An integrator equips ports and shipyards to look at ship hulls, flooded tanks and pier legs. It fits each unit with one customer's sensors. It needs a fish-shaped underwater drone that can turn in narrow gaps, touch a hull without harm and slip past lines without catching them. Two people handle it from a small boat or quay. It works in harbour and river water, on battery, with or without a tether. Anyone beside it must be able to stop its drives by hand, without tools, and a stopped drone must come up by itself.

The customer's three payload units stand side by side. They are 62, 42 and 65 mm long, up to 48 mm deep without lens and antenna, and up to 70 mm high, each on two M5 threads 25 mm apart. The sonar is 64 mm in diameter and 56 mm deep behind an 86 mm flange, with four M4 screws on a 76 mm circle. It looks down. The tether is 11 mm thick.

The maker builds marine equipment. It has machining, welding, sheet, printing, composite and electronics shops, and suppliers of castings, forgings, extrusions, mouldings, rubber, textiles and coatings.

| Target | Value |
|---|---|
| Volume | 10 a year |
| Build cost | at most 60,000 USD each, tooling included |
| Working depth | 100 m, IP68 |
| Payload | 3 kg in all |
| Access | through a 600 x 600 mm tank hatch |
| Length | at most 1.7 m |
| Mass with transport stand | at most 55 kg |
| Speed | at least 4 knots |
| Turning | reverses its heading in a 3 m gap |
| Supply | 26 V, rated 800 W |
| Battery running | at least 1 h at full thrust |
| Buoyancy when stopped | up, by less than 0.5 kg, in salt or fresh water |
| Storage | -20 to 60 °C |
| Handling shock | 5 g |

---

**What the depth and the hatch demand**

1. **Loads.** At 100 m the sea presses with 1025 x 9.81 x 100 = 1.0 MPa. The drone must displace its own mass, so every litre of dry room also has to be filled with useful weight. The hatch limits the fins' span.

**Turning without way on**

2. **One thruster, aimed by the tail.** Flapping alone gives no thrust astern, so the drone couldn't brake before a hull. A fixed thruster with a rudder at 30° turns at most half its thrust sideways. Three upright hinges of ±25° aim the thruster 75° aside, which gives 97 %. They also share the bend, so the skin folds a little in three places. The hinges stand 200 mm apart.

3. **Thruster.** A bought 400 W motor gives 0.9 N m at 3,500 rpm, or 330 W. It drives a 96 mm propeller of 75 mm pitch, which would advance 4.4 m/s without slip, against the 2.1 m/s needed. I count on about 90 N of thrust, still to be tested.

**Muscle for a flooded tail**

4. **Cylinders, not motors.** With the two rear hinges bent, the thrust loads the first with 90 N x (200 sin 50° + 200 sin 25°) = 21 N m. Moving water comes on top, so I want twice that. An electric gear motor of 4 N m weighs 0.43 kg without its seals; at the same ratio, three of ten times the torque would put 13 kg into the tail. Instead, one pump in the hull feeds a 20/10 mm cylinder at each hinge. At 6 MPa it pulls with 236 mm² x 6 = 1,410 N on a 38 mm arm. After a tenth for friction that is 48 N m in the middle and 43 at the ends.

5. **Links and pins.** The links are 24 mm aluminium plate. The cylinder's greatest push, 1,885 N, loads each 10 mm pin with half. Over a 12 mm acetal bush that is 8 MPa. The cylinders' ends are the stops, and shut valves are the brake.

6. **Oil that follows the sea.** With an ordinary tank, 1 MPa would press backwards on the rod seals and push each rod in with 79 N. A 40 ml spring-loaded compensator keeps the tank slightly above the sea's pressure. The three rods move only 3 x 78.5 mm² x 16.5 mm = 3.9 ml either way; most of its volume serves heat and cold.

**A dry hull beside an open bay**

7. **Shape.** A round tube beside the payload bay could be 170 mm wide inside, but battery, pump and boards stack 194 mm high with their chassis. So the hull follows the fish's lines and uses the room under the bay.

8. **Casting.** A billet of the hull's size weighs 115 kg. A composite shell would need inserts for 28 closure and 32 fin-port threads. Sand-cast A356 gives the bosses for them and carries heat to the sea, from a pattern that ten hulls a year can pay for. The shell is 6 mm thick with five frames. Hoop stress alone is 1.0 x 156 / 6 = 26 MPa, but the flat flanks bend: I estimate 60 MPa in the shell, 95 in the frames and 110 at the bay's worst corner.

9. **Ends.** Pressure pushes both lids on to their O-rings. The aft bulkhead is 18 mm thick, 16 under the tail's yoke. As a strip 180 mm wide it sees 0.75 x 1.0 x (180/16)² = 95 MPa, before the holes; the peaks there must be worked out against a yield of 240.

10. **One chassis.** Battery, pump and boards hang on the bulkhead and slide out with it. At 5 g, battery and pump alone would load its tabs with 61 N m, on screws 30 mm apart, so an acetal ring in the front mouth carries the other end.

**Diving, floating and stopping**

11. **Dive planes.** Each has its own sealed cartridge with a 4 N m servo. A stalled fin at 4 knots takes about 21 N, under 1 N m at the shaft. A blow of 130 N on the tip loads the outer bearing with 130 x 187 / 16 = 1.5 kN, of about 2.4. There an 8 mm neck outside the seals bends first, so a knock costs a shaft or a fin's tip and not a flooded hull.

12. **Trim.** Loose steel bars of 0.1 kg (in water) set weight and heel, and plates at the sonar set pitch. A ballast tank would add valves and a pump.

13. **Stop key.** The dorsal fin holds a magnet over a reed switch in the contactor's circuit. Pull it out and thruster, pump and fins lose power.

**A skin that touches ships**

14. Stretch fabric covers hull, printed ribs and rigid foam. The foam at cylinders and front hinges comes off in halves for service. Soft skin also closes the hinge gaps that would catch lines. Whether lines slip past fins and duct, and a touch spares paint, must be tried before release.

**Leads, hoses and payload**

15. Hoses and tail leads cross the hinges on or near their axes, so a swing bends them and hardly pulls. Clamps hold them beside the hinges, except the leads at the first, where angled plugs aim them. The tether pulls on an M8 hoist ring, and a slack whip runs to its plug. Without a tether, the lost-link cut-out would stop the drives under water, so the controller still needs a mode for programmed dives. The payload shelf has M5 clearance holes 25 mm apart. The 62 mm place has only 55 mm of height under foam surround and hoist ring, so a unit of 70 mm needs both moved.

**Making ten a year**

- Hull: sand cast, heat treated, then machined at its faces and ports.
- Bulkhead, links, yoke, brackets, manifold: milled 6061. Front cover, cartridges, pins: turned.
- Fins, duct, propeller, ballast shells, clamps: PA12 printed in powder. Moulds would be paid off over too few pieces.
- Nose and ribs: filament printed. Foam: moulded.
- Channel, shelf, tray, ring: laser cut, some bent.
- Control board: etched and placed in the electronics shop.
- Bought: battery, pump, compensator, valves, cylinders, motors, motor board, computer, sensors, connectors, bearings, seals.

**Assembly and service**

1. Pressure-test the hull; fit switches, hoist ring and fin cartridges.
2. Build and pipe the chassis on the bulkhead; slide it in on its skids until two dowels locate the bulkhead.
3. Plug in and close the front cover; add nose, ballast and payload.
4. Pin on the links from front to back; add hub and thruster.
5. Connect, fill and bleed the oil while the tail is bare.
6. Add foam, sleeves, propeller, duct, skin and fins; trim in a tank.

For service, open the front, unplug the panel, bare and unscrew the bulkhead, and draw the chassis out aft. The fin cartridges stay in.

**Check against the brief**

| Target | Verdict |
|---|---|
| 10 a year | Met: no process needs more |
| Cost | Not costed; served by the casting, printed plastics and bought hydraulics; to be priced before release |
| 100 m, IP68 | To be tested. A 1.5 MPa proof test takes the worst corner to 165 MPa, the casting's yield, with nothing to spare, so that corner needs more metal first |
| 3 kg payload | Met by estimate in seawater if shared between chin and bay (1.6 kg more, in place of as much of the 2.3 kg of bars and plates), missed in fresh water, where it leaves no lift; missed for a dense 3 kg on the shelf alone, which can't be trimmed level |
| Hatch | Met: 562 mm over the fins, 407 high |
| Length | Met: 1,488 mm |
| Mass | Met: 47 kg nominal with cradle; the trim sum of 46.4 kg for the drone alone makes it 48 to 49; two people carry up to 25 kg each, and handles aren't drawn yet |
| 4 knots; 3 m turn | To be tested |
| 26 V, 800 W | Met only once the controller has a limit, not in the model yet, that holds the pump to 276 W: 400 + 276 + 60 + 64 = 800 W. At the pump's nameplate of 300 W the sum would be 24 W over. The limit still leaves 2.3 x 276 / 300 = 2.1 l/min at 6 MPa, and a swimming wave takes 2 |
| 1 h | Met by calculation in steady swimming, with the pump at 130 W: 803 Wh / (400 + 130 + 60 + 64 W) = 1.2 h (1 h needs 81 % of the charge). With the pump at its limit of 276 W throughout, 803 / 800 = 1.0 h has no margin, so a full discharge must still be timed, and the limit lowered if it falls short; at 300 W it would be 0.97 h |
| Buoyancy | Met by calculation near the surface in seawater with 1.4 kg of payload; in fresh water to be tested with 1.4 kg, missed with 3 kg: 45.6 l x 1.025 - 46.4 = 0.3 kg up; in fresh water 0.3 kg with all ten bars out. Foam squeezed by 0.3 l at depth would cancel either, so its grade must be settled. Both sums carry 1.4 kg of payload; the full 3 kg in seawater and level trim are to be tested. With 3 kg in units of the same size, and all 13 nose plates out too, fresh water leaves 0.3 + 1.3 - 1.6 = 0.0 kg. Foam in the flooded nose and tail, shared so that the drone stays level, must add at least 0.3 kg of lift, and more if the payload doesn't replace the plates' weight in the nose; its size and place have to be worked out once the first hull casting is weighed, as a heavy one can use up 0.3 kg, and seawater then takes at least three more bars |
| Storage | Oil volume met for a fill under 32 ml / (80 K x 0.0007) = 570 ml, which the pump's data must confirm; the rest to be tested |
| 5 g | To be tested |
| Hand stop | Met: the fin pulls out |

The weakest point is stability. Buoyancy sits only 8 mm above the weight, so 0.9 N m of propeller torque heels the drone by about 14° at rest, and a fully bent tail by up to 24°. With the ten bars out for fresh water only about 5 mm is left, and these angles grow to about 25° and 43°. The dive planes can cancel this only with way on. This stays open: keel weight and the added foam must be sized together, and more than that foam can carry would need more hull.

The model that follows still lacks the added foam, the extra metal at the bay's worst corner, 70 mm of height in the 62 mm place, and handles, which hold up its release. Will any of your customers put all 3 kg on the shelf, which would need a larger hull? How much heel can their sensors stand?

design.py (build123d, millimetres) builds the pieces and their assembly, and ends with product, the parts list, where each made piece names the folder of its shop programs. Its other words: bodies: what moves as one, the first standing still; joins: how the copies of a body hold; joints: a tree, each at 0 in the pose drawn; loops: pins that close a linkage; cables: drawn only; order: each copy with the way it comes from, and how far; show: about six seconds of the product at work; beside: lies by the product; slings: cloth or cord fast to two bodies; yearly: how many are made in a year; spec: the ratings, loads, sizes and flows of such a product; drives: what moves each axis; tools: tool points with their payload; balances: it walks, flies, swims or balances. Part 1 of 5:

FILE: design.py
"""BIOSwimmer: a tuna-shaped inspection vehicle with a hydraulic tail, two dive planes and a ducted thruster, on its cradle."""

import functools
import math
from bisect import bisect

from build123d import *


# ---------------------------------------------------------------- sizes
# Body frame: x forward, y to port, z up from the body's axis. The nose is at x = 780.
AXIS_Z = 265  # the body's axis above the cradle's feet
SKIN = 1.5

# The lines of the body, over the skin: x, half width, keel, back, height of the widest line,
# fullness above and below it (2 is an ellipse), and how far the nose's chine stands out.
BODY = [  # half widths are those that displace the vehicle's mass
    (-614, 31, -31, 31, 0, 2.0, 2.0, 0),
    (-605, 36, -39, 39, 0, 2.2, 2.2, 0),
    (-585, 40, -45, 45, 0, 2.4, 2.4, 0),
    (-545, 41, -47, 47, 0, 2.4, 2.4, 0),
    (-520, 43, -51, 50, 0, 2.3, 2.3, 0),
    (-475, 50, -62, 56, 0, 2.3, 2.2, 0),
    (-435, 62, -84, 63, -4, 2.3, 2.2, 0),
    (-375, 71, -88, 72, -4, 2.3, 2.2, 0),
    (-335, 79, -97, 79, -5, 2.3, 2.2, 0),
    (-190, 106, -126, 109, -5, 2.3, 2.2, 0),
    (-105, 120, -146, 127, -5, 2.4, 2.3, 0),
    (-50, 128, -154, 136, -4, 2.5, 2.4, 0),
    (40, 134, -156, 146, 0, 2.8, 2.5, 0),
    (180, 134, -156, 149, 0, 3.0, 2.5, 0),
    (235, 134, -154, 151, 0, 3.0, 2.5, 0),
    (284, 134, -152, 158, 0, 2.9, 2.5, 0),
    (360, 131, -143, 148, 0, 3.0, 2.5, 0),
    (440, 123, -128, 137, 0, 2.9, 2.5, 0),
    (520, 112, -118, 125, 0, 2.6, 2.5, 0),
    (565, 107, -117, 115, 2, 2.3, 2.5, 5),
    (610, 102, -116, 104, 4, 2.1, 2.5, 18),
    (640, 97, -108, 95, 6, 2.0, 2.3, 23),
    (662, 90, -77, 87, 8, 2.0, 2.0, 22),
    (685, 81, -53, 78, 11, 2.0, 1.9, 18),
    (725, 58, -26, 61, 16, 2.0, 1.9, 10),
    (760, 31, -3, 44, 21, 2.0, 2.0, 2),
    (774, 16, 9, 35, 22, 2.0, 2.0, 0),
    (780, 4, 18, 26, 22, 2.0, 2.0, 0),
]

PITCH = {3: 0.5, 4: 0.7, 5: 0.8, 6: 1.0, 8: 1.25, 10: 1.5, 12: 1.75, 9.73: 0.907, 13.16: 1.337}
G18, G14 = 9.73, 13.16  # G1/8 and G1/4, ISO 228
CLEAR = {3: 3.4, 4: 4.5, 5: 5.5, 6: 6.6, 10: 11}

# At 100 m the shell carries about 60 MPa, and the frames 95 and the worst corner 110, so it takes a proof test at 1.5 MPa within its yield of 165.
HULL_AFT, HULL_FORE, HULL_WALL, END_WALL = 16, 520, 6, 18
HAUNCH, HAUNCH_L = 5, 48  # the shell thickens toward its end walls
FRAMES, FRAME_H, FRAME_DROP = {95: 6, 158: 6, 222: 7, 290: 13, 423: 8}, 26, 3  # ring frames and their widths; they are deepest under the back
GUSSET = (13, 74, 98, 48)  # at each frame's end on the bay's wall: its foot's depth, the heights between which it is so deep, and its reach
KNEE = (254, 330, -26, 34, -104)  # backs the bay's lower front corner: aft, fore, bottom, top and inner face
LEAK_SEATS = ((44, -142), (452, -116))  # x and z of the probes' pads at the bottom of the bilge
MOUTH_R, MOUTH_SPAN, MOUTH_Z, MOUTH_PLAY = 90, 60, -5, 2  # the oval aft mouth stays as cast, and the bulkhead stands clear of it
DOWEL_D, DOWEL_L, DOWEL_IN, DOWEL_PLAY = 6, 16, 9, 0.2  # two dowels locate the bulkhead
FRONT_R = 78  # round front mouth
MOUTH_DEPTH = END_WALL + 1
BACKING = 8  # of metal behind the closure threads and the ballast's seats and threads: a full wall, and 2 for the core's shift
LUG_R, LUG_H, LUG_RUN = 12, 6, 70  # a lug inside the end wall backs each closure thread
SEAL_OUT, BOLTS_OUT, RIM_OUT = 6.5, 16, 23  # O-ring, bolts and rim, outward from the aft mouth
FRONT_SEAL_R, FRONT_BOLT_R, COVER_R = 84.1, 92, 99
CORD, GROOVE_W, GROOVE_H = 3.53, 4.7, 2.7  # ISO 3601 face seal
FLANGE, SPIGOT, SPIGOT_PLAY = 10, 8, 0.1
BULKHEAD_OUT, BULKHEAD_IN = HULL_AFT - FLANGE, HULL_AFT + SPIGOT
COVER_T, COVER_SPIGOT, COVER_DISH_R = 12, 6, 68
COVER_OUT = HULL_FORE + COVER_T
DRAFT = 2

# Belly recess and its three ballast modules; sizes. The fore one is poured, the others hold loose bars.
# Trim: 46.4 kg displace 45.6 l, so in seawater the vehicle floats level with 0.3 kg to spare, its buoyancy 8 mm above its weight.
# A bar or a nose plate weighs 0.1 kg in water. The bars set weight and heel (all come out for fresh water), and the plates set the pitch.
# Of the 3 kg of payload, 1.4 kg are aboard as drawn; a heavier sonar takes the place of nose plates, and more on the shelf that of starboard bars.
RECESS_AFT, RECESS_FORE, RECESS_TOP, RECESS_DEPTH = 60, 360, -85, 14
BALLAST_GAP, BALLAST_PLAY = 1.5, 0.1  # to the raw casting, and to the milled seats that the modules bear on
BALLAST_L = (RECESS_FORE - RECESS_AFT - 2 * BALLAST_GAP) / 3
BALLAST_X = [RECESS_AFT + BALLAST_GAP + BALLAST_L * (k + 0.5) for k in range(3)]
BALLAST_SCREW_X, BALLAST_SCREW_Z, BALLAST_SEAT_Y, BALLAST_TAP_Y = 28, -95, 106, 89
BALLAST_BOSS_Y, BALLAST_BOSS_R, BALLAST_SLOT_W, BALLAST_SLOT_L, LEAST_SAND = 67, 10, 10, 30, 6
BALLAST_WALL, BALLAST_FILL_TOP = 2, -103  # the fill lies to port, where the hull displaces more
BAR_L, BAR_W, BAR_T, BAR_PITCH, BAR_SLOTS = 95, 20, 8, 22.5, 10
TRIM = [(0, 3)] + [(1, n) for n in range(1, 10)]  # module and slot

# Payload bay, starboard
BAY_AFT, BAY_FORE, BAY_BACK, BAY_WALL, BAY_PAD, BAY_BOSS = 45, 283, -52, 8, -56, -32
BAY_CORNER_R = 12
BAY_SKIN_AFT, BAY_SKIN_FORE, BAY_SILL, BAY_HEAD = 32, 284, 8, 134
BAY_CENTRE, BAY_TRAY_SCREWS, BAY_PLUG_Z, BAY_PLUG_PITCH = 140, (24, 56), 92, 27
EYE_X, EYE_Z, EYE_PAD_D, EYE_BOSS, EYE_STUD = 98, 78, 26, -30, 12  # the tether's hoist ring stands on a frame
BAY_CORNERS, SURROUND_FACE, SURROUND_LIP = ((64, 88), (240, 96)), -107, 110
SHELF_T, SHELF_Z, SHELF_EDGE, SHELF_TOP, SHELF_BEND, SHELF_NOTCH = 3, 8, -121, 108, 4, 14
TAB_X, TAB_W, TAB_Y, TAB_SCREW_Z, TAB_TOP = 232, 16, -128, 21, 27  # the shelf's tab for the cover
JUNCTION_X, TRANSPONDER_X, CAMERA_X, UNIT_Y, GRID = 80, 189, 246, -89, 25
ANTENNA_X, ANTENNA_Y, JUNCTION_TOP = 98, -120, 58
TETHER_D, TETHER_HOLE, TETHER_PLUG = 11, (80, -59), (96, -96)
SURROUND_SEAM, SKIN_SNAP = 222, (293, -5)
LID_T, LID_EDGES, LID_WEB, LID_WINDOW_D = 3, ((-130.5, 4), (-54, 151)), (211.5, 213.5, -112), 44  # the bay's cover: y and z of its long edges
LID_LIES, LID_TURN = (-214, 127), 250
FLAP_LEAN, FLAP_CURL_R, FLAP_CURL, FLAP_CURL_L, FLAP_SLANT = 13, 24, 80, 78, 22

# Nose
NOSE_WALL, NOSE_SOLID, NOSE_SEAT_R = 3.6, 740, 106  # the tip is solid, as a bumper
NOSE_VENTS, NOSE_DRAINS, VENT_D = (550, 600), (541, 24), 6
SONAR_X, SONAR_D, SONAR_H, SONAR_FLANGE_D, SONAR_SEAT, SONAR_PCD, SONAR_BOSS = 585, 64, 56, 86, -100, 76, 14
WEIGHT_T, WEIGHTS, WEIGHT_OUTLINE = 3, 13, [(541, -38), (627, -38), (627, 38), (585, 64), (541, 72)]  # a stack of plates round the sonar sets the pitch
FLOAT_AFT, FLOAT_FORE, FLOAT_R, FLOAT_BOTTOM, FLOAT_ROLL = 550, 716, 97, 8, 25  # foam in the top of the nose, more to starboard, where the bay floods
COMPASS_Z, COMPASS_SCREW_Y = 20, 15  # in the tip, 380 mm from the nearest motor or power lead

# Pectoral cartridge
PORT_X, PORT_Z, PORT_PAD, PORT_BORE, PORT_BOSS = 357, 65, 96, 70, 16
PORT_FLANGE_D, PORT_FLANGE_T, PORT_PCD, PORT_SPOT_D, PORT_WELL_R = 95, 6, 84, 98, 51
CARTRIDGE_IN, CARTRIDGE_OUT, CARTRIDGE_NOSE_D, CARTRIDGE_ROOM_D = -22, 31, 42, 50
PORT_SEAL_Z, PORT_SEAL_ROOT, PORT_SEAL_W = -7, 66, 3.15
SHAFT_D, BEARING_D, BEARING_W, BEARINGS_Z, END_FLOAT = 12, 28, 8, (-6, 10), 0.1  # 6001
SEAT_D, TRACK_D = SHAFT_D + 0.01, SHAFT_D - 0.04  # the bearings' seats, m5, and the seals' track, which the outer bearing slips over
LIP_D, LIP_W = 22, 5
CAP_T, CAP_PCD, RETAINER_T, ENCODER_T, ENCODER_PCD = 4, 33, 2.5, 7, 39
MOTOR_PLATE_T, MOTOR_PLATE_PCD, GEARBOX_PCD, GEARBOX_PILOT = 5, 59, 32, 22
ENCODER_LEAD_D, ENCODER_LEAD_R = 6, 23.5
SHAFT_IN, SHAFT_OUT, SHAFT_FLAT = -21, 70, 4
HEX_FLATS, HEX_PLAY, HEX_L, HEX_PILOT = 8, 0.05, 10, (8.2, 12)  # the gear motor's shaft, and the pilot hole of its socket
FIN_ROOT, FIN_SCREW_Z = 39, 53
# The shaft's neck lies outside the seals. It gives way at 130 N on the fin's tip, before the bearing or the seals' track does at 210
NECK_D, NECK_R, NECK_Z = 8, 3, 35.5
# Blades: span, leading edge, trailing edge, thickness, droop
PECTORAL = [(0, 31, -60, 19, 0), (32, 23, -60, 18, 0), (62, 6, -60, 13, 5), (92, -15, -60, 10, 14), (122, -38, -61, 6.5, 26), (146, -56, -63, 3, 38)]
TUBERCLES, TUBERCLE_H = 6, 3
TAIL_BLADE = [(27, -553, -626, 13, 0), (46, -553, -626, 13, 0), (72, -577, -635, 11, 0), (110, -607, -652, 8, 0), (134, -629, -665, 6, 0), (143, -640, -665, 4.5, 0), (147, -649, -660, 2.6, 0)]
DORSAL = [(144, 326, 267, 16, 0), (168, 321, 267, 15, 0), (211, 303, 264, 11, 0), (240, 282, 258, 7, 0), (248, 274, 256, 5, 0), (251, 269, 258, 3, 0)]
DORSAL_PEGS, DORSAL_SEAT, DORSAL_SOCKET, DORSAL_BOSS, DORSAL_LEAD_IN = ((298, 14), (313, 7)), 155, 16, 131, 4
STOP_MAGNET_D, STOP_MAGNET_L, STOP_MAGNET_Z, STOP_SWITCH_X = 8, 20, 157, 310

# Tail
HINGES, SWING, OVERRUN = (-20, -220, -420), 25, 1  # the cylinders' ends stop each hinge within the overrun
HEIGHTS = (75, 62, 49, 36)  # half heights of the yoke and the three links
LINK_T, EAR, KNUCKLE, FORK_ROOT = 24, 12, 16, 14
LINK_WINDOWS = ((-156, -84, 44), (-390, -284, 31), (-518, -482, 9))
TONGUE_END, TONGUE_H, TONGUE_TAPER, TONGUE_SCREW_X, TONGUE_SCREW_Z = -552, 20, (-472, -500), -535, 13
YOKE_LET_IN, YOKE_BAR, YOKE_SCREWS_Z = 2, 12, (-34, -12, 12, 34)
PIN_D, PIN_PLAY, PIN_HEAD_D, PIN_HEAD_H, PIN_FLAT, BUSH_D, BUSH_FLANGE_D, BUSH_FLANGE_T = 10, 0.05, 14, 3, 4, 12, 18, 0.9
BUSH_TIGHT, BUSH_BORE = 0.09, 10.1  # pressing it in closes the bore to 10
ARM, CYLINDER_L, STROKE, CYLINDER_PORTS, CYLINDER_BOSS = 38, 132, 33, (18, 84), 15
BANJO_AIMS = ((-90, 180), (10, 20), (-10, -20))  # degrees from forward that each cylinder's two ferrules point
EYE_D, EYE_W, CLEVIS_W, CLEVIS_R, CLEVIS_GAP = 8, 12, 30, 9, 12.2
FOOT_AT, FOOT_L, FOOT_SCREWS, FOOT_T, SEAT_DEPTH, COUNTERBORE_D = 34, 32, 9, 8, 2, 11
ANCHOR_SCREWS, ANCHOR_W = 16, 46
LOCK_Z, LOCK_L = 10.5, 5  # a set screw keeps each clevis pin from turning in its fork
LINK_ANODE_BEHIND, LINK_ANODE_UP, LINK_ANODE_H = 14, 10, 8  # the bushes insulate the links, so each has its own zinc
SENSOR_SCREW_X, SENSOR_SCREW_Y, SENSOR_H = 15, 6.5, 9
RIB_T, RIB_TAB, RIB_TAB_T, RIB_SCREW, RIB_BEHIND, RIB_PITCH = 4, 14, 4, 8, 36, 64
RIB_PLAY = 0.8  # under the link; shims take up what the print's shrinkage leaves of it
RIB_RELIEF_Y, RIB_RELIEF_Z, RIB_RELIEF_R = (38, 60), (36, 74), 6  # the first rib swings past the top hose fitting's bolt
RIBS = [(k, HINGES[k] - RIB_BEHIND - RIB_PITCH * i) for k, count in enumerate((3, 3, 1)) for i in range(count)]  # link, front face
CORES = ((55, 54), (55, 30), (34, 21))  # half width and half height of the hollow core
FOAM_CORES = (((55, 55), -40, 52), ((30, 55), -30, 30))  # the hollow of the foam's halves on the first two links: to starboard and to port, bottom, top
FOAM_SEAM = 0.5  # each half ends so far from the middle
FOLD_ROOM = 3  # the foam behind each hinge stands back, so that the skin can fold
COLLARS = ((19, 80, -82, 94), (28, 60, -68, 77))  # foam round the first two hinges: its reach ahead of the hinge; its hollow's half width, bottom and top
COLLAR_HALF = 108
# The hoses cross each hinge on its axis, so they only bend. Each pair is clamped next to the hinge: link, x, side and height
HOSE_D, HOSE_Y, HOSE_Z, CLAMP_W, CLAMP_H, CLAMP_EAR, CLAMP_SCREW = 5, (25, 33), (24, 32, 40), 6, 7.6, 3, 9
HOSE_NOTCH, HOSE_NOTCH_Z = 12, 20  # the links are cut back where the hoses cross
CLAMPS = [*((0, -72, -1, z) for z in HOSE_Z), (0, -172, -1, HOSE_Z[1]), (1, -270, 1, HOSE_Z[0])]
# The leads cross each hinge on its axis too. At the second and third they lie on the middle plane, in slots that are open to starboard: link, aft end, front end, height
THRUSTER_LEAD_D, SENSOR_LEAD_D, LEAD_SLOT_W, LEAD_OFFSETS = 7, 3, 12, (2, -4)  # the offsets are the two leads' heights in a slot
LEAD_SLOT_DEPTH = (LINK_T + THRUSTER_LEAD_D) / 2
LEAD_SLOTS = ((0, -213, -144, -24), (1, -296, -222, -24), (1, -413, -378, 12), (2, -494, -422, 12))
# A clamp in each slot, next to the hinge, squeezes the leads against the slot's floor
LEAD_CLAMPS_X, LEAD_CLAMP_W, LEAD_CLAMP_T, LEAD_CLAMP_SCREW, LEAD_SQUEEZE = (-194, -277, -395.5, -441), 10, 5, 10.5, 0.4
TAIL_SEAMS = [BAY_SKIN_AFT, *(h - RIB_BEHIND - RIB_T / 2 for h in HINGES), -545]  # the skin is seamed behind each hinge

# Fin hub and thruster
HUB_FORE, HUB_AFT, BAND_W = -522, -614, 18
BLADE_SCREWS_X, BLADE_SCREW_Z, BLADE_SEAT_Y = (-564, -592), 34, -19
MOTOR_D, MOTOR_FORE, MOTOR_AFT, MOTOR_SCREW_X, MOTOR_SCREW_SEAT, MOTOR_PCD, MOTOR_LEAD_Y = 50, -558, -655, -572, 33, 36, -19.5
STATOR_FORE, STATOR_WALL, STRUT_T, DUCT_SCREW_X, DUCT_SCREW_SEAT = -632, 4, 7, -659, 60.5
DUCT_OUTSIDE = [(61.5, -647), (64, -651), (62.5, -668), (57.5, -692), (52.5, -708)]
DUCT_INSIDE = [(50.5, -708), (50.5, -686), (52, -668), (57, -653), (61.5, -647)]
PROP_X, PROP_R, PROP_PITCH, PROP_HUB_D, PROP_HUB_L, PROP_SHAFT = -680, 48, 75, 26, 28, 8
PROP_BLADE = [(10, 22, 4), (20, 29, 3.6), (30, 33, 3), (40, 29, 2.4), (49, 16, 1.8)]  # radius, chord, thickness

# Chassis in the dry hull
CHANNEL_T, CHANNEL_BEND, CHANNEL_HALF, CHANNEL_FLOOR, CHANNEL_FORE, CHANNEL_LIP = 3, 3, 51, -101, 390, 77
CHANNEL_TAB, CHANNEL_SCREW_Y, CHANNEL_SCREWS_Z = (-80, -36), 66.5, (-43, -73)
# The chassis slides in on two skids. Its walls run on to the front mouth, where their tongues rest in a ring
SKID_T, SKID_Y, SKID_W, SKID_AFT = 6, 36, 16, 40
RING_AFT, RING_T, RING_PLAY, RING_BAND, RING_SILL, RING_SLOT, CHANNEL_TONGUE = 505.5, 8, 0.2, 10, -30, 6, (-47, -37)
BATTERY_FORE, BATTERY_L, BATTERY_W, BATTERY_H, BATTERY_LUG = 370, 264, 98, 70, 18
BATTERY_AFT = BATTERY_FORE - BATTERY_L
TRAY_Z, TRAY_T = -26, 4
TRAY_TOP = TRAY_Z + TRAY_T
TRAY_HALF = [(52, 60), (72, 82), (385, 82), (412, 58), (484, 54), (494, 44)]
TRAY_SCREWS = [(x, y) for x in (84, 372) for y in (-66, 66)]
PACK_AFT, PACK_L, PACK_D, PACK_Y, PACK_SCREWS_X = 122, 176, 66, 46, (145, 275)
PACK_PORTS, PACK_SENSOR_X, PACK_PROBE_X = ((45, 5), (27, -8)), 140, 190  # y and z of pressure and tank
# The compensator screws into the bulkhead's sea port, and its hose goes straight to the tank
SEA_PORT_Y, SEA_PORT_Z, SEA_BORE, COMPENSATOR_STUD = 4, 91, 6, 12
COMPENSATOR_D, COMPENSATOR_L, COMPENSATOR_END, COMPENSATOR_BORE, COMPENSATOR_STROKE, COMPENSATOR_FLATS, COMPENSATOR_HEX = 34, 96, 4, 30, 56, 17, 6
TANK_PORT_Y, TANK_PORT_Z, TANK_FERRULE_D, TANK_HOSE_D, TANK_HOSE_BEND = 66, 56, 10, 7, 27  # the mouth of the tank's upright ferrule, and the DN4 hose
COOLER_Y, COOLER_Z, COOLER_T, COOLER_PORTS_Y, COOLER_INSET = (-46, 46), (-98, -38), 36, (-17, 6), 6
FAN_X, FAN_Y, FAN_W, FAN_T, FAN_PITCH = 80, 26, 40, 10, 32
PLATE_Y, PLATE_T, PLATE_AFT, PLATE_FORE, PLATE_TOP, PLATE_FOOT, PLATE_BEND = -20, 4, 62, 312, 84, -48, 4
PLATE_SCREWS = [(x, -39) for x in (80, 187, 294)]
DRIVER, COMPUTER = (150, 34, 168, 94), (274, 34, 68, 84)  # centre x and z, length, height
BOARD_X, BOARD_L, BOARD_W, BOARD_T, BOARD_INSET, SPACER = 358, 80, 110, 1.6, 4.5, 3
MODULES = {  # x, y, length, width, height
    "Fuse holder": (434, -30, 40, 18, 12), "Contactor": (425, 36, 30, 30, 32), "Charge fuse": (445, -9, 30, 12, 12), "Charge diode": (445, 7, 30, 14, 12)}
CONVERTER_Y, CONVERTER_Z, CONVERTER_L, CONVERTER_W, CONVERTER_T = -20, 46, 52, 32, 14  # upright on the aft bulkhead, which the sea cools
# Whatever is fixed to the hull or the front cover plugs into one panel, 50 mm inside the front mouth.
# It is low and off centre, and slides out under the fin motors (4.5 mm clear) and past the bay's wall
PANEL_X, PANEL_T, PANEL_Y, PANEL_Z, PANEL_PITCH, PANEL_RIM = 471, 8, -15, 7, 20, 11
PANEL_ROWS = (("leak", "switch", "compass", "depth", "stop"), ("fin 1", "bay", "sonar", "fin 2"))
PANEL = {name: (PANEL_Y + PANEL_PITCH * k, PANEL_Z + PANEL_PITCH * n) for n, row in enumerate(PANEL_ROWS) for k, name in enumerate(row)}
SOCKET_H, WET_SOCKET_H, PLUG_L, WET_PLUG_L = 6, 14, 10, 18
VALVES_Z, OIL_A, OIL_B, OIL_P, OIL_T, VALVE_SCREWS_Y = (25, 44, 63), 34, 56, 45, 23, (13, 67)
# The banjo fittings of ports A and B, and the degrees that they point down. B's hoses pass beside A's bolts, so a key reaches all six
FITTING_REACH, FITTING_AIMS, FERRULE_L = (17, 29), ((0, -16), (22, 16), (45, 26)), 18
FITTING_D, FITTING_EYE, FITTING_HEAD_D, FITTING_HEAD_H, FITTING_KEY = 15, 4.5, 13, 3, 5
MANIFOLD_T, MANIFOLD_Y, MANIFOLD_Z, GALLERY_D, OIL_D, VALVE_T = 24, (7, 73), (13, 73), 6, 4, 24
OIL_SEAL_D, OIL_SEAL_H = 8, 1.15
SOCKETS = {  # the control board's sockets, from its middle
    **{name: (-34, 13 * k - 39) for k, name in enumerate(("hinge 2", "hinge 3", "leak", "hinge 1", "valve 1", "valve 2", "valve 3"))},
    **{name: (34, 13 * k - 39) for k, name in enumerate(("encoder 1", "coil", "stop", "serial", "depth", "supply", "encoder 2"))},
    "pressure": (17, 45), "fan": (25, 45), "oil": (-24, -26)}
AFT_LEADS = {"thruster": (-38, -23), "hinge 1": (36, 86), "hinge 2": (-36, 2), "hinge 3": (36, -30)}
ANGLED, ANGLED_H, ANGLED_BOOT = ("thruster", "hinge 2", "hinge 3"), 10, 14  # these plugs are right-angled, and aim their leads at the first hinge's axis
FRONT_LEADS = {"sonar": (0, -22), "compass": (-28, -30), "depth": (-36, 30), "vent": (36, 30)}
ANODE_Y, ANODE_Z = 44, -66  # inside the swing of the front collar
ANODES = ((-ANODE_Y, ANODE_Z), (ANODE_Y, ANODE_Z))

# Cradle
CRADLE_X, CRADLE_T, CRADLE_HALF, CRADLE_TOP = (22, 403), 12, 164, -21
CRADLE_RODS, CRADLE_ROD_D, CRADLE_ROD_L = [(y * s, z) for y, z in ((145, -64), (106, -176)) for s in (-1, 1)], 10, 425
STRAP_X, STRAP_W, STRAP_T = 136, 25, 1.4
BUCKLE_W, BUCKLE_L, BUCKLE_H, BUCKLE_FRAME, BUCKLE_LEVER = 36, 64, 14, 6, 49


# ---------------------------------------------------------------- the body's lines
def between(rows, x):
    """The row at x, on curves that pass through the given rows and never overshoot them."""
    k = min(max(bisect([r[0] for r in rows], x) - 1, 0), len(rows) - 2)

    def rate(i):
        return [(b - a) / (rows[i + 1][0] - rows[i][0]) for a, b in zip(rows[i], rows[i + 1])]

    def slope(i):
        return [2 * p * q / (p + q) if p * q > 0 else 0 for p, q in zip(rate(max(i - 1, 0)), rate(min(i, len(rows) - 2)))]

    h = rows[k + 1][0] - rows[k][0]
    t = (x - rows[k][0]) / h
    return [(1 + 2 * t) * (1 - t) ** 2 * a + t * (1 - t) ** 2 * h * p + t * t * (3 - 2 * t) * b + t * t * (t - 1) * h * q
            for a, b, p, q in zip(rows[k], rows[k + 1], slope(k), slope(k + 1))][1:]


def on_skin(x, turn):
    """A point of the port side; turn runs from -pi/2 at the keel to pi/2 on the back."""
    half, keel, back, mid, above, below, chine = between(BODY, x)
    c, s = math.cos(turn), math.sin(turn)
    n, high = (above, back - mid) if s > 0 else (below, mid - keel)
    r = (abs(c) ** n + abs(s) ** n) ** (-1 / n)
    return Vector(x, (half - chine) * r * c + chine * c / (1 + (s / 0.3) ** 2), mid + high * r * s)


def under_skin(x, turn, depth):
    along = (on_skin(x, turn + 0.02) - on_skin(x, turn - 0.02)).normalized()
    out = Vector(0, along.Z, -along.Y)
    slope = (on_skin(x + 0.5, turn) - on_skin(x - 0.5, turn)).dot(out)
    return on_skin(x, turn) - out * depth * math.hypot(1, slope)


def flank(x, depth, side):
    """Half a section, from the keel to the back, so deep under the skin's outside."""
    turns = [math.pi / 4 * (u + u ** 3) for u in (k / 10 for k in range(-10, 11))]
    points = [Vector(x, side * p.Y, p.Z) for p in (under_skin(x, t, depth) for t in turns)]
    ways = [Vector(0, 1.1 * side * (points[1] - points[0]).length, 0), Vector(0, -1.1 * side * (points[-1] - points[-2]).length, 0)]
    return Edge.make_spline(points, ways, parameters=list(range(len(points))), scale=False)


def stations(aft, fore, step=12):
    count = max(round((fore - aft) / step), 2)
    return [aft + (fore - aft) * k / count for k in range(count + 1)]


def crowded(xs):
    """More stations toward both ends, where a loft would otherwise swell."""
    more = [(0, 1, 0.2), (0, 1, 0.55), (1, 2, 0.5), (-2, -3, 0.5), (-1, -2, 0.55), (-1, -2, 0.2)] * (len(xs) > 4)
    return sorted(xs + [xs[i] + (xs[j] - xs[i]) * part for i, j, part in more if abs(xs[j] - xs[i]) > 6])


def envelope(xs, depth=0):
    """The body between the first and the last station, so deep under the skin's outside."""
    return Solid.make_loft([Wire([flank(x, depth, 1), flank(x, depth, -1)]) for x in crowded(xs)])


def layer(xs, side, outer=0, inner=SKIN):
    """One side's layer between two depths."""
    def rim(x):
        a, b = flank(x, outer, side), flank(x, inner, side)
        return Wire([a, Edge.make_line(a @ 1, b @ 1), b, Edge.make_line(a @ 0, b @ 0)])
    return Solid.make_loft([rim(x) for x in crowded(xs)])


HULL_STATIONS = stations(HULL_AFT, HULL_FORE, 21)
BAY_STATIONS = stations(BAY_SKIN_AFT, BAY_SKIN_FORE, 14)
NOSE_STATIONS = stations(HULL_FORE, 760, 10) + [766, 771, 775, BODY[-1][0] - SKIN]
HEAD_STATIONS = stations(BAY_SKIN_FORE, HULL_FORE, 16)[:-1] + NOSE_STATIONS


def foil(lead, trail, thick, droop=0, edge=0.6):
    """A NACA four-digit section along x, with a trailing edge thick enough to make."""
    half = [(lead - (lead - trail) * u * u, thick * 5 * (0.2969 * u - 0.126 * u ** 2 - 0.3516 * u ** 4 + 0.2843 * u ** 6 - 0.1015 * u ** 8) + edge * u * u)
            for u in (1, 0.88, 0.72, 0.55, 0.36, 0.17)]
    points = [*(Vector(x, -y - droop) for x, y in half), Vector(lead, -droop), *(Vector(x, y - droop) for x, y in half[::-1])]
    return Wire([Edge.make_spline(points, parameters=list(range(len(points)))), Edge.make_line(points[-1], points[0])])


def blade(rows, count=20):
    """A fin along z; its sections crowd toward the tip."""
    spans = [rows[0][0] + (rows[-1][0] - rows[0][0]) * math.sin(1.4 * k / count) / math.sin(1.4) for k in range(count + 1)]
    return Solid.make_loft([foil(*between(rows, s)).moved(Location((0, 0, s))) for s in spans])


# ---------------------------------------------------------------- features
FORE, AFT, PORT, STARBOARD, UP, DOWN = (1, 0, 0), (-1, 0, 0), (0, 1, 0), (0, -1, 0), (0, 0, 1), (0, 0, -1)
ON, UNDER = (Align.CENTER, Align.CENTER, Align.MIN), (Align.CENTER, Align.CENTER, Align.MAX)
CUT = Mode.SUBTRACT


def facing(x, y, z, way=UP):
    """A place on a face; way points out of the material."""
    return Plane((x, y, z), x_dir=PORT if way[0] else FORE, z_dir=way).location


def lifted(places, by):
    return [place * Pos(0, 0, by) for place in places]


def ring(pcd, count, z=0, way=UP, start=0):
    turns = [math.radians(start + 360 * k / count) for k in range(count)]
    return [facing(pcd / 2 * math.cos(t), pcd / 2 * math.sin(t), z, way) for t in turns]


def block(x0, x1, y0, y1, z0, z1):
    (x0, x1), (y0, y1), (z0, z1) = sorted((x0, x1)), sorted((y0, y1)), sorted((z0, z1))
    return Solid.make_box(x1 - x0, y1 - y0, z1 - z0, Plane((x0, y0, z0)))


def rod(place, d, length):
    return Solid.make_cylinder(d / 2, length, Plane(place))


def half_section(points):
    """The face that a turned piece is revolved from: (radius, z) round its outline."""
    return Face(Wire.make_polygon([(r, 0, z) for r, z in points]))


def sink(places, outline):
    """Cuts a stepped hole at each place: (radius, depth) from its mouth down."""
    tool = Solid.revolve(half_section([(0, -outline[0][1]), *((r, -depth) for r, depth in outline)] + [(0, -outline[-1][1])] * (outline[-1][0] > 0)), 360, Axis.Z)
    with Locations(*places):
        add(tool, rotation=(0, 0, 50), mode=CUT)


def holes(places, d, depth, above=0):
    sink(places, [(d / 2, -above), (d / 2, depth)])


def drilled(places, d, depth):
    sink(places, [(d / 2, 0), (d / 2, depth), (0, depth + 0.3 * d)])


def core_size(d):
    return round((d - PITCH[d]) * 20) / 20


def core_depth(d, depth):
    return round(depth + 3 * PITCH[d], 1)


def tapped(places, d, depth):
    """Blind threads, plain at the major diameter, with the tap drill's hole below them."""
    r, deep = core_size(d) / 2, core_depth(d, depth)
    sink(places, [(d / 2, 0), (d / 2, depth), (r, depth), (r, deep), (0, deep + 0.6 * r)])


def countersunk(places, d, depth):
    """For ISO 10642 heads."""
    sink(places, [(1.12 * d, 0), (CLEAR[d] / 2, 1.12 * d - CLEAR[d] / 2), (CLEAR[d] / 2, depth)])


def hexagon(z0, z1, flats, mode=Mode.ADD):
    corners = [(flats / math.sqrt(3) * math.cos(k * math.pi / 3), flats / math.sqrt(3) * math.sin(k * math.pi / 3)) for k in range(6)]
    extrude(Plane.XY.offset(z0) * rounded(corners), z1 - z0, mode=mode)


def rounded(points):
    """A flat outline through (x, y) or (x, y, corner radius)."""
    face = Face(Wire.make_polygon([p[:2] for p in points]))
    face = face if face.normal_at().Z > 0 else -face
    for x, y, r in (p for p in points if len(p) > 2):
        face = face.fillet_2d(r, [face.vertices().sort_by_distance((x, y, 0))[0]])
    return face


def oblong(x0, x1, y0, y1, r):
    return rounded([(x0, y0, r), (x1, y0, r), (x1, y1, r), (x0, y1, r)])


def across(x):
    """The plane of a section: its x is the body's y, its y the body's z."""
    return Plane.YZ.offset(x)


def side_view(y):
    """A plane seen from starboard: its x and y are the body's x and z."""
    return Plane.XZ.offset(-y)


def oval(out):
    """The aft mouth's outline, moved outward."""
    with BuildSketch() as outline:
        with Locations((0, MOUTH_Z)):
            SlotCenterToCenter(MOUTH_SPAN, 2 * (MOUTH_R + out), rotation=90)
    return outline.face()


def drafted(x0, x1, z0, z1, r, y0, y1):
    """A cast pocket or pad with round corners, which widens by the draft from y0 to y1."""
    g = abs(y1 - y0) * math.tan(math.radians(DRAFT))
    return Solid.make_loft([(side_view(y) * oblong(x0 - e, x1 + e, z0 - e, z1 + e, r + e)).outer_wire() for y, e in ((y0, 0), (y1, g))], ruled=True)


# ---------------------------------------------------------------- places that two pieces share
SIDES = (STARBOARD, PORT)
PORTS = [facing(PORT_X, way[1] * PORT_PAD, PORT_Z, way) for way in SIDES]
PORT_HOLES = ring(PORT_PCD, 16, start=11.25)
CAP_HOLES = ring(CAP_PCD, 4, CARTRIDGE_OUT, start=45)
ENCODER_HOLES = ring(ENCODER_PCD, 3, BEARINGS_Z[0], DOWN)
MOTOR_PLATE_HOLES = ring(MOTOR_PLATE_PCD, 4, CARTRIDGE_IN, DOWN, 45)
ENCODER_LEAD = facing(-ENCODER_LEAD_R, 0, CARTRIDGE_IN - MOTOR_PLATE_T, DOWN)
GEARBOX_HOLES = ring(GEARBOX_PCD, 4, CARTRIDGE_IN)
BOLT_R = MOUTH_R + BOLTS_OUT
AFT_BOLTS = [facing(HULL_AFT, BOLT_R * math.cos(t), MOUTH_Z + s * (MOUTH_SPAN / 2 + BOLT_R * math.sin(t)), AFT)
             for s in (1, -1) for t in (math.pi * k / 7 for k in range(8))]
DOWELS = [facing(HULL_AFT, s * BOLT_R, MOUTH_Z, AFT) for s in (-1, 1)]
COVER = facing(HULL_FORE, 0, 0, FORE)
COVER_HOLES = ring(2 * FRONT_BOLT_R, 12)
FRONT_BOLTS = [COVER * place for place in COVER_HOLES]
NOSE_HOLES = [Rot(0, 0, 45 + 90 * k) * facing(COVER_R, 0, COVER_T / 2, FORE) for k in range(4)]
COVER_PORTS = {name: facing(y, z, COVER_T) for name, (y, z) in FRONT_LEADS.items()}
SONAR = facing(SONAR_X, 0, SONAR_SEAT, DOWN)
SONAR_HOLES = ring(SONAR_PCD, 4, start=45)
COMPASS = facing(NOSE_SOLID, 0, COMPASS_Z, AFT)
COMPASS_HOLES = [facing(s * COMPASS_SCREW_Y, 0, 0) for s in (-1, 1)]
BALLAST_HOLES = [[facing(x + s * BALLAST_SCREW_X, way[1] * BALLAST_TAP_Y, BALLAST_SCREW_Z, way) for way in SIDES for s in (-1, 1)] for x in BALLAST_X]
SHELF_HOLES = [facing(BAY_CENTRE, BAY_PAD, z, STARBOARD) for z in BAY_TRAY_SCREWS]
CORNER_HOLES = [facing(x, BAY_PAD, z, STARBOARD) for x, z in BAY_CORNERS]
BAY_PLUG, MAIN_SWITCH = (facing(BAY_CENTRE + k * BAY_PLUG_PITCH, BAY_PAD, BAY_PLUG_Z, STARBOARD) for k in (0, 1))
TETHER_EYE = facing(EYE_X, BAY_PAD, EYE_Z, STARBOARD)
TAB_HOLE = facing(TAB_X, TAB_Y, TAB_SCREW_Z, STARBOARD)
UNIT_Z = SHELF_Z + SHELF_T
UNIT_FEET = {name: [facing(x + s * GRID / 2, UNIT_Y, UNIT_Z, DOWN) for s in (-1, 1)]
             for name, x in (("Junction box", JUNCTION_X), ("Transponder", TRANSPONDER_X), ("Camera", CAMERA_X))}
UNIT_HOLES = lifted(sum(UNIT_FEET.values(), []), SHELF_T)
YOKE_HOLES = [facing(BULKHEAD_OUT + YOKE_LET_IN, 0, z, AFT) for z in YOKE_SCREWS_Z]
ANCHOR_HOLES = [facing(BULKHEAD_OUT, ARM + s * ANCHOR_SCREWS, 0, AFT) for s in (-1, 1)]
HOSE_PORTS = [facing(BULKHEAD_OUT, y, z, AFT) for z in VALVES_Z for y in (OIL_A, OIL_B)]
LEAD_PORTS = [facing(BULKHEAD_OUT, y, z, AFT) for y, z in AFT_LEADS.values()]
SEA_PORT = facing(BULKHEAD_OUT, SEA_PORT_Y, SEA_PORT_Z, AFT)
COMPENSATOR = facing(BULKHEAD_IN, SEA_PORT_Y, SEA_PORT_Z, FORE)
ANODE_HOLES = [facing(BULKHEAD_OUT, y, z, AFT) for y, z in ANODES]
VALVE_HOLES = [facing(BULKHEAD_IN, y, z, FORE) for z in VALVES_Z for y in VALVE_SCREWS_Y]
CHANNEL_HOLES = [facing(BULKHEAD_IN, s * CHANNEL_SCREW_Y, z, FORE) for s in (-1, 1) for z in CHANNEL_SCREWS_Z]
COOLER_HOLES = [facing(BULKHEAD_IN, y + s * COOLER_INSET, z + t * COOLER_INSET, FORE) for y, s in zip(COOLER_Y, (1, -1)) for z, t in zip(COOLER_Z, (1, -1))]
CONVERTER_HOLES = [facing(BULKHEAD_IN, CONVERTER_Y, CONVERTER_Z + s * (CONVERTER_L / 2 - 6), FORE) for s in (-1, 1)]
GALLERIES = [facing(BULKHEAD_IN + MANIFOLD_T / 2, y, MANIFOLD_Z[0], DOWN) for y in (OIL_P, OIL_T)]
BATTERY_FEET = [facing(x, s * SKID_Y, CHANNEL_FLOOR, DOWN) for x in (BATTERY_AFT - BATTERY_LUG / 2, BATTERY_FORE + BATTERY_LUG / 2) for s in (-1, 1)]
FAN_FEET = [facing(FAN_X + s * FAN_PITCH / 2, FAN_Y - s * FAN_PITCH / 2, TRAY_Z) for s in (-1, 1)]
PANEL_FEET = [facing(PANEL_X - PANEL_T / 2, PANEL[name][0], TRAY_TOP, DOWN) for name in ("leak", "depth")]
PANEL_HOLES = [facing(PANEL_X, y, z, FORE) for y, z in PANEL.values()]
PACK_FEET = [facing(x, PACK_Y, TRAY_TOP, DOWN) for x in PACK_SCREWS_X]
MODULE_FEET = {name: [facing(x + s * (length / 2 - 6), y, TRAY_TOP, DOWN) for s in (-1, 1)] for name, (x, y, length, _, _) in MODULES.items()}
BOARD_HOLES = [(s * (BOARD_L / 2 - BOARD_INSET), t * (BOARD_W / 2 - BOARD_INSET)) for s in (-1, 1) for t in (-1, 1)]
SPACERS = [facing(BOARD_X + x, y, TRAY_TOP) for x, y in BOARD_HOLES]


def board_feet(board):
    x, z, length, height = board
    return [facing(x + s * (length / 2 - 5), PLATE_Y, z + t * (height / 2 - 5), STARBOARD) for s in (-1, 1) for t in (-1, 1)]


# Each cylinder: the link that carries its barrel, the side, and the way that its rod points.
CYLINDERS = ((0, 1, 1), (0, -1, -1), (1, 1, -1))
ROD_EYES = [(HINGES[k], side * ARM) for k, (_, side, _) in enumerate(CYLINDERS)]
BASE_EYES = [(HINGES[k] - way * CYLINDER_L, side * ARM) for k, (_, side, way) in enumerate(CYLINDERS)]
# Each bracket: its link, its pin's x, its side, and the way from its foot to its pin.
BRACKETS = sorted([(link, BASE_EYES[k][0], side, way) for k, (link, side, way) in enumerate(CYLINDERS)] + [(k, HINGES[k], CYLINDERS[k][1], 1) for k in (1, 2)])


def bracket_place(x, side, way):
    return Plane((x, side * ARM, 0), x_dir=(way, 0, 0), z_dir=(0, 0, side * way)).location


def seats(k):
    """The middle and the side of each bracket's seat on a link."""
    return [(x - way * FOOT_AT, side) for link, x, side, way in BRACKETS if link == k]


def rib_holes(k, x):
    return [facing(x + RIB_SCREW, 0, way[2] * HEIGHTS[k + 1], way) for way in (UP, DOWN)]


def sensor_holes(k):
    return [facing(HINGES[k] + SENSOR_SCREW_X, s * SENSOR_SCREW_Y, HEIGHTS[k]) for s in (-1, 1)]


def ears(k):
    """The outer faces of a hinge's two ears."""
    return [Plane((HINGES[k], 0, way[2] * HEIGHTS[k]), x_dir=STARBOARD, z_dir=way).location for way in (UP, DOWN)]


def set_screw_holes(k):
    return [facing(HINGES[k], -LINK_T / 2, s * (HEIGHTS[k + 1] - KNUCKLE / 2), STARBOARD) for s in (1, -1)]


def anode_hole(k):
    return facing(HINGES[k] - LINK_ANODE_BEHIND, -LINK_T / 2, LINK_ANODE_UP - HEIGHTS[k + 1], STARBOARD)


def clamp_place(x, side, z):
    """On the link's side; x runs forward along the ear, and y away from the link."""
    return Plane((x, side * LINK_T / 2, z), x_dir=FORE, z_dir=(0, 0, side)).location


LEAD_CLAMP_PLACES = [facing(x, -LINK_T / 2, z, STARBOARD) for x, (*_, z) in zip(LEAD_CLAMPS_X, LEAD_SLOTS)]
LEAD_CLAMP_HOLE = facing(0, LEAD_CLAMP_SCREW, 0)


def clamp_holes(k):
    """For the clamps of hoses and leads; they go right through, from starboard."""
    return ([facing(x + CLAMP_SCREW, -LINK_T / 2, z, STARBOARD) for link, x, _, z in CLAMPS if link == k]
            + [place * LEAD_CLAMP_HOLE for place, slot in zip(LEAD_CLAMP_PLACES, LEAD_SLOTS) if slot[0] == k])


LOCK = facing(0, EYE_D / 2 - 0.02 + LOCK_L, LOCK_Z, PORT)
FOOT_Y = LINK_T / 2 - SEAT_DEPTH - ARM
FOOT_HOLES = [facing(-FOOT_AT + s * FOOT_SCREWS, FOOT_Y + FOOT_T, 0, PORT) for s in (-1, 1)]
TONGUE_HOLES = [facing(TONGUE_SCREW_X, way[1] * LINK_T / 2, s * TONGUE_SCREW_Z, way) for way in SIDES for s in (-1, 1)]
BLADE_HOLES = [facing(x, BLADE_SEAT_Y, s * BLADE_SCREW_Z, STARBOARD) for s in (1, -1) for x in BLADE_SCREWS_X]
MOTOR_SIDE_HOLES = [facing(MOTOR_SCREW_X, way[1] * MOTOR_D / 2, 0, way) for way in SIDES]
MOTOR_FACE_HOLES = [facing(MOTOR_AFT, 0, 0, AFT) * place for place in ring(MOTOR_PCD, 4, start=45)]
DUCT_HOLES = [Rot(90 * k, 0, 0) * facing(DUCT_SCREW_X, 0, DUCT_SCREW_SEAT) for k in range(4)]
PROP_FORE, PROP_AFT = PROP_X + PROP_HUB_L / 2, PROP_X - PROP_HUB_L / 2


# ---------------------------------------------------------------- hull
def belly(grow, depth):
    """The belly recess, grown all round, down to a depth under the skin."""
    with BuildPart() as recess:
        for y in (-150, 150):
            add(drafted(RECESS_AFT - grow, RECESS_FORE + grow, -200, RECESS_TOP + grow, 4 + grow, 0, y))
        add(envelope(HULL_STATIONS, depth), mode=CUT)
    return recess.part


def bay_pads(top, root):
    """Under the shelf's screws, the connector, the switch and the hoist ring; they stand on both sides of the bay's wall."""
    way = STARBOARD if top < root else PORT
    pads = [drafted(BAY_CENTRE - 11, BAY_CENTRE + 11, 14, BAY_PLUG_Z + 5, 10, top, root),
            drafted(BAY_CENTRE - 13, BAY_CENTRE + BAY_PLUG_PITCH + 13, BAY_PLUG_Z - 13, BAY_PLUG_Z + 13, 10, top, root)]
    rounds = [*((x, z, 18) for x, z in BAY_CORNERS), (EYE_X, EYE_Z, EYE_PAD_D)]
    return pads + [Solid.make_cone(d / 2 + 1, d / 2, abs(top - root), Plane(facing(x, root, z, way))) for x, z, d in rounds]


@functools.cache
def hull_outside(stock=0):
    """The hull as a solid, with its bay, belly recess and port wells; stock lies on the bay's pads."""
    with BuildPart() as outside:
        add(envelope(HULL_STATIONS, SKIN))
        add(belly(0, SKIN + RECESS_DEPTH), mode=CUT)
        add(drafted(BAY_AFT, BAY_FORE, 0, 200, BAY_CORNER_R, BAY_BACK, -150), mode=CUT)
        for pad in bay_pads(BAY_PAD - stock, BAY_BACK + 1):
            add(pad)
        with Locations(*lifted(PORTS, 2)):
            Cone(PORT_WELL_R, PORT_WELL_R + 2, 45, align=ON, mode=CUT)
    return outside.part


def bolt_lug(place):
    """Behind a closure thread; it runs out to the shell sideways, or along the parting, so that the core draws from its box."""
    _, y, z = place.position
    out = Vector(y, 0) if abs(y) > LUG_R else Vector(0, z)
    with BuildSketch() as lug:
        SlotCenterPoint(Vector(y, z) + out.normalized() * LUG_RUN / 2, (y, z), 2 * LUG_R)
    return Solid.extrude(across(place.position.X) * lug.face(), Plane(place).z_dir * -(END_WALL + LUG_H))

def ballast_bosses(place):
    """One behind the milled seat, and a round one behind its thread. The first joins a frame that stands close by."""
    x, y, z = place.position
    side, r = math.copysign(1, y), BALLAST_SLOT_W / 2 + BACKING
    reach = [x - r, x + r, *(at for at, w in FRAMES.items() if abs(at - x) < r + w / 2 + LEAST_SAND)]
    seat = drafted(min(reach), max(reach), z - BALLAST_SLOT_L - r, z + r, r - 3, y - side * BACKING, side * (BALLAST_SEAT_Y + BACKING))
    return [seat, Solid.make_cone(BALLAST_BOSS_R + 1, BALLAST_BOSS_R, BALLAST_TAP_Y - BALLAST_BOSS_Y, Plane(facing(x, y, z, (0, -side, 0))))]


@functools.cache
def hull_room():
    """The dry room, less frames, bosses and the walls of bay and recess."""
    inner, wall = SKIN + HULL_WALL, BAY_BACK + BAY_WALL
    with BuildPart() as frames:
        for x, w in FRAMES.items():
            add(block(x - w / 2, x + w / 2, -150, 150, -170, 170))
        add(Pos(0, 0, -FRAME_DROP) * envelope(HULL_STATIONS, inner + FRAME_H), mode=CUT)
        foot, low, high, reach = GUSSET
        gusset = rounded([(BAY_BACK + 1, 0), (wall - 1, 0), (wall + foot, low), (wall + foot, high, 16), (wall + foot + reach, 128), (BAY_BACK + 1, 128)])
        for x, w in FRAMES.items():
            if x < PORT_X:
                extrude(across(x) * gusset, w / 2, both=True)
    aft, fore = HULL_AFT + END_WALL, HULL_FORE - END_WALL
    depths = {x: inner + HAUNCH * max(0, 1 - min(x - aft, fore - x) / HAUNCH_L) ** 2 for x in crowded(stations(aft, fore, 24))}
    with BuildPart() as room:
        add(Solid.make_loft([Wire([flank(x, depth, 1), flank(x, depth, -1)]) for x, depth in depths.items()]))
        add(belly(HULL_WALL, inner + RECESS_DEPTH), mode=CUT)
        for bosses in zip(*map(ballast_bosses, sum(BALLAST_HOLES, []))):
            add(list(bosses), mode=CUT)
        add([bolt_lug(place) for place in AFT_BOLTS + FRONT_BOLTS], mode=CUT)
        add(frames.part, mode=CUT)
        add(drafted(0, BAY_FORE + BAY_WALL, -BAY_WALL, 200, BAY_CORNER_R + BAY_WALL, wall, -150), mode=CUT)
        for pad in bay_pads(BAY_BOSS, wall - 1):
            add(pad, mode=CUT)
        add(Solid.make_cone(EYE_PAD_D / 2 - 1, EYE_PAD_D / 2 - 2, EYE_BOSS - wall, Plane(facing(EYE_X, wall, EYE_Z, PORT))), mode=CUT)
        add(drafted(*KNEE[:4], 12, KNEE[4], -150), mode=CUT)
        with Locations(*lifted(PORTS, -PORT_BOSS)):
            Cone(PORT_WELL_R + HULL_WALL, PORT_WELL_R + HULL_WALL + 2, 65, align=ON, mode=CUT)
        extrude(Plane.XY.offset(DORSAL_BOSS) * oblong(DORSAL_PEGS[0][0] - 11, DORSAL_PEGS[1][0] + 9, -13, 13, 6), 40, mode=CUT)
        for x, z in LEAK_SEATS:
            extrude(Plane.XY.offset(z) * oblong(x - 14, x + 14, -9, 9, 1), -9, mode=CUT)
    return room.part


def ballast_seat(place, width, length):
    """Upright from a ballast screw down, with round ends."""
    x, y, z = place.position
    with BuildSketch() as seat:
        SlotCenterPoint((x, z - length / 2), (x, z), width)
    return side_view(y) * seat.face()


def make_hull():
    with BuildPart() as hull:
        add(hull_outside())
        add(hull_room(), mode=CUT)
        extrude(across(HULL_AFT) * oval(0), MOUTH_DEPTH, mode=CUT)
        holes([COVER], 2 * FRONT_R, MOUTH_DEPTH)
        tapped(AFT_BOLTS + FRONT_BOLTS, 5, 12)
        drilled(DOWELS, DOWEL_D, DOWEL_IN + 1)  # 6 H7
        sink(PORTS, [(PORT_SPOT_D / 2, -3), (PORT_SPOT_D / 2, 0), (PORT_BORE / 2 + 1, 0), (PORT_BORE / 2, 1), (PORT_BORE / 2, PORT_BOSS + 1)])  # 70 H8
        tapped([port * place for port in PORTS for place in PORT_HOLES], 3, 8)
        tapped(SHELF_HOLES + CORNER_HOLES, 5, 11)
        tapped([TETHER_EYE], 8, EYE_STUD + 2)
        holes([MAIN_SWITCH], 10, BAY_BOSS - BAY_PAD)
        holes([BAY_PLUG], 12, BAY_BOSS - BAY_PAD)
        for place in sum(BALLAST_HOLES, []):
            extrude(ballast_seat(place, BALLAST_SLOT_W, BALLAST_SLOT_L), 20, dir=Plane(place).z_dir, mode=CUT)
        tapped(sum(BALLAST_HOLES, []), 4, 10)
        (main, main_d), (second, second_d) = ((facing(x, 0, DORSAL_SEAT + 3), d) for x, d in DORSAL_PEGS)
        r, deep = main_d / 2, -DORSAL_SOCKET - 3
        socket = half_section([(0, 0), (r + DORSAL_LEAD_IN, 0), (r, -DORSAL_LEAD_IN), (r, deep), (0, deep)])  # countersunk for the O-ring
        add(main * Solid.revolve(socket, 360, Axis.Z), mode=CUT)
        drilled([second], second_d, -deep)
    return hull.part


def make_aft_bulkhead():
    with BuildPart() as bulkhead:
        extrude(across(BULKHEAD_OUT) * oval(RIM_OUT), FLANGE)
        extrude(across(HULL_AFT) * oval(-MOUTH_PLAY), SPIGOT)
        chamfer(bulkhead.faces().sort_by(Axis.X)[-1].edges(), 1)
        extrude(across(HULL_AFT) * (oval(SEAL_OUT + GROOVE_W / 2) - oval(SEAL_OUT - GROOVE_W / 2)), -GROOVE_H, mode=CUT)
        extrude(across(BULKHEAD_OUT) * yoke_seat(), YOKE_LET_IN, mode=CUT)
        holes(lifted(AFT_BOLTS, FLANGE), CLEAR[5], FLANGE)
        holes(lifted(DOWELS, FLANGE), DOWEL_D + DOWEL_PLAY, FLANGE)
        tapped(YOKE_HOLES + ANCHOR_HOLES, 6, 10)
        tapped(ANODE_HOLES + CHANNEL_HOLES, 5, 10)
        tapped(VALVE_HOLES, 4, 10)
        tapped(COOLER_HOLES, 4, 10.5)
        tapped(CONVERTER_HOLES, 3, 8)
        tapped(HOSE_PORTS, G18, 9)  # G1/8, ISO 228
        holes(HOSE_PORTS, OIL_D, FLANGE + SPIGOT)
        holes(LEAD_PORTS, 10, FLANGE + SPIGOT)  # M10 wet-mate sockets
        holes([SEA_PORT], G14, FLANGE + SPIGOT)  # G1/4, ISO 228
    return bulkhead.part


def yoke_seat():
    return oblong(-LINK_T / 2 - 0.05, LINK_T / 2 + 0.05, -HEIGHTS[0] - 7, HEIGHTS[0] + 7, 6)


COVER_SPIGOT_R = FRONT_R - SPIGOT_PLAY
COVER_OUTLINE = [(0, COVER_T), (COVER_R - 1, COVER_T), (COVER_R, COVER_T - 1), (COVER_R, 0), (COVER_SPIGOT_R, 0),
                 (COVER_SPIGOT_R, 1 - COVER_SPIGOT), (COVER_SPIGOT_R - 1, -COVER_SPIGOT), (COVER_DISH_R, -COVER_SPIGOT), (COVER_DISH_R, 0), (0, 0)]


def make_front_cover():
    with BuildPart() as cover:
        revolve(half_section(COVER_OUTLINE), Axis.Z)
        with BuildSketch():
            Circle(FRONT_SEAL_R + GROOVE_W / 2)
            Circle(FRONT_SEAL_R - GROOVE_W / 2, mode=CUT)
        extrude(amount=GROOVE_H, mode=CUT)
        holes(lifted(COVER_HOLES, COVER_T), CLEAR[5], COVER_T)
        holes(COVER_PORTS.values(), 10, COVER_T)  # M10 wet-mate sockets, sensor and vent
        tapped(NOSE_HOLES, 4, 8)
    return cover.part


def make_nose():
    """A flooded fairing that sits on the front cover's rim and carries the chin sonar."""
    with BuildPart() as room:
        add(envelope(stations(COVER_OUT + 1, NOSE_SOLID, 10), SKIN + NOSE_WALL))
        add(rod(SONAR * Pos(0, 0, -SONAR_BOSS), SONAR_FLANGE_D + 6, 50), mode=CUT)
    with BuildPart() as nose:
        add(envelope(NOSE_STATIONS, SKIN))
        add(room.part, mode=CUT)
        holes(lifted([COVER], COVER_T + 2), 2 * COVER_R + 0.4, COVER_T + 3)
        sink([SONAR], [(SONAR_FLANGE_D / 2 + 0.5, -30), (SONAR_FLANGE_D / 2 + 0.5, 0), (SONAR_D / 2 + 0.3, 0), (SONAR_D / 2 + 0.3, 15)])
        holes([SONAR * place for place in SONAR_HOLES], CLEAR[4], SONAR_BOSS)
        holes([COMPASS * place for place in COMPASS_HOLES], 2.3, 9)
        seat = NOSE_SEAT_R - COVER_R
        sink([COVER * place for place in NOSE_HOLES], [(4, -40), (4, -seat), (CLEAR[4] / 2, -seat), (CLEAR[4] / 2, 1)])
        holes([facing(x, 0, between(BODY, x)[2]) for x in NOSE_VENTS], VENT_D, 10, above=3)
        holes([facing(NOSE_DRAINS[0], s * NOSE_DRAINS[1], between(BODY, NOSE_DRAINS[0])[1], DOWN) for s in (-1, 1)], VENT_D, 14)
    return nose.part


FLOAT_SOLE = Plane(Location((0, 0, FLOAT_BOTTOM), (FLOAT_ROLL, 0, 0)))


def float_outside():
    """It passes the nose's mouth, and leaves the vents free."""
    return envelope(stations(FLOAT_AFT, FLOAT_FORE, 10), SKIN + NOSE_WALL + 0.3) & rod(facing(FLOAT_AFT, 0, 0, FORE), 2 * FLOAT_R, FLOAT_FORE - FLOAT_AFT)


def make_nose_float():
    with BuildPart() as foam:
        add(float_outside())
        split(bisect_by=FLOAT_SOLE, keep=Keep.TOP)
    return foam.part


def weight_outline():
    with BuildSketch() as plate:
        add(rounded([(x, y, 6) for x, y in WEIGHT_OUTLINE]))
        with Locations((SONAR_X, 0)):
            Circle(SONAR_D / 2 + 0.5, mode=CUT)
            with PolarLocations(SONAR_PCD / 2, 4, 45):
                Circle(CLEAR[4] / 2, mode=CUT)
    return plate.face()


def make_nose_weight():
    with BuildPart() as plate:
        extrude(weight_outline(), WEIGHT_T, dir=UP)
    return plate.part


BALLAST_OUT, BALLAST_IN, BALLAST_HALF = SKIN + 0.1, SKIN + RECESS_DEPTH - BALLAST_GAP, BALLAST_L / 2 - 0.2


def ballast_pocket():
    aft, fore = BALLAST_X[2] - BALLAST_HALF + 3, BALLAST_X[2] + BALLAST_HALF
    with BuildPart() as pocket:
        add(layer(stations(aft, fore, 20), 1, SKIN + BALLAST_WALL, BALLAST_IN - BALLAST_WALL))
        split(bisect_by=Plane.XY.offset(BALLAST_FILL_TOP), keep=Keep.BOTTOM)
    return pocket.part


def bar_place(k, n):
    """The middle of a module's slot n, counted from starboard."""
    middle, girth = BALLAST_X[k] + BALLAST_HALF - 0.4 - BAR_L / 2, (n - (BAR_SLOTS - 1) / 2) * BAR_PITCH
    lines = [flank(middle + s * BAR_L / 3, (BALLAST_OUT + BALLAST_IN) / 2 + 0.3, math.copysign(1, girth)) for s in (-1, 1)]
    a, b = (line @ (abs(girth) / line.length) for line in lines)
    return Plane((a + b) / 2, x_dir=b - a, z_dir=(b - a).cross(lines[0] % (abs(girth) / lines[0].length))).location
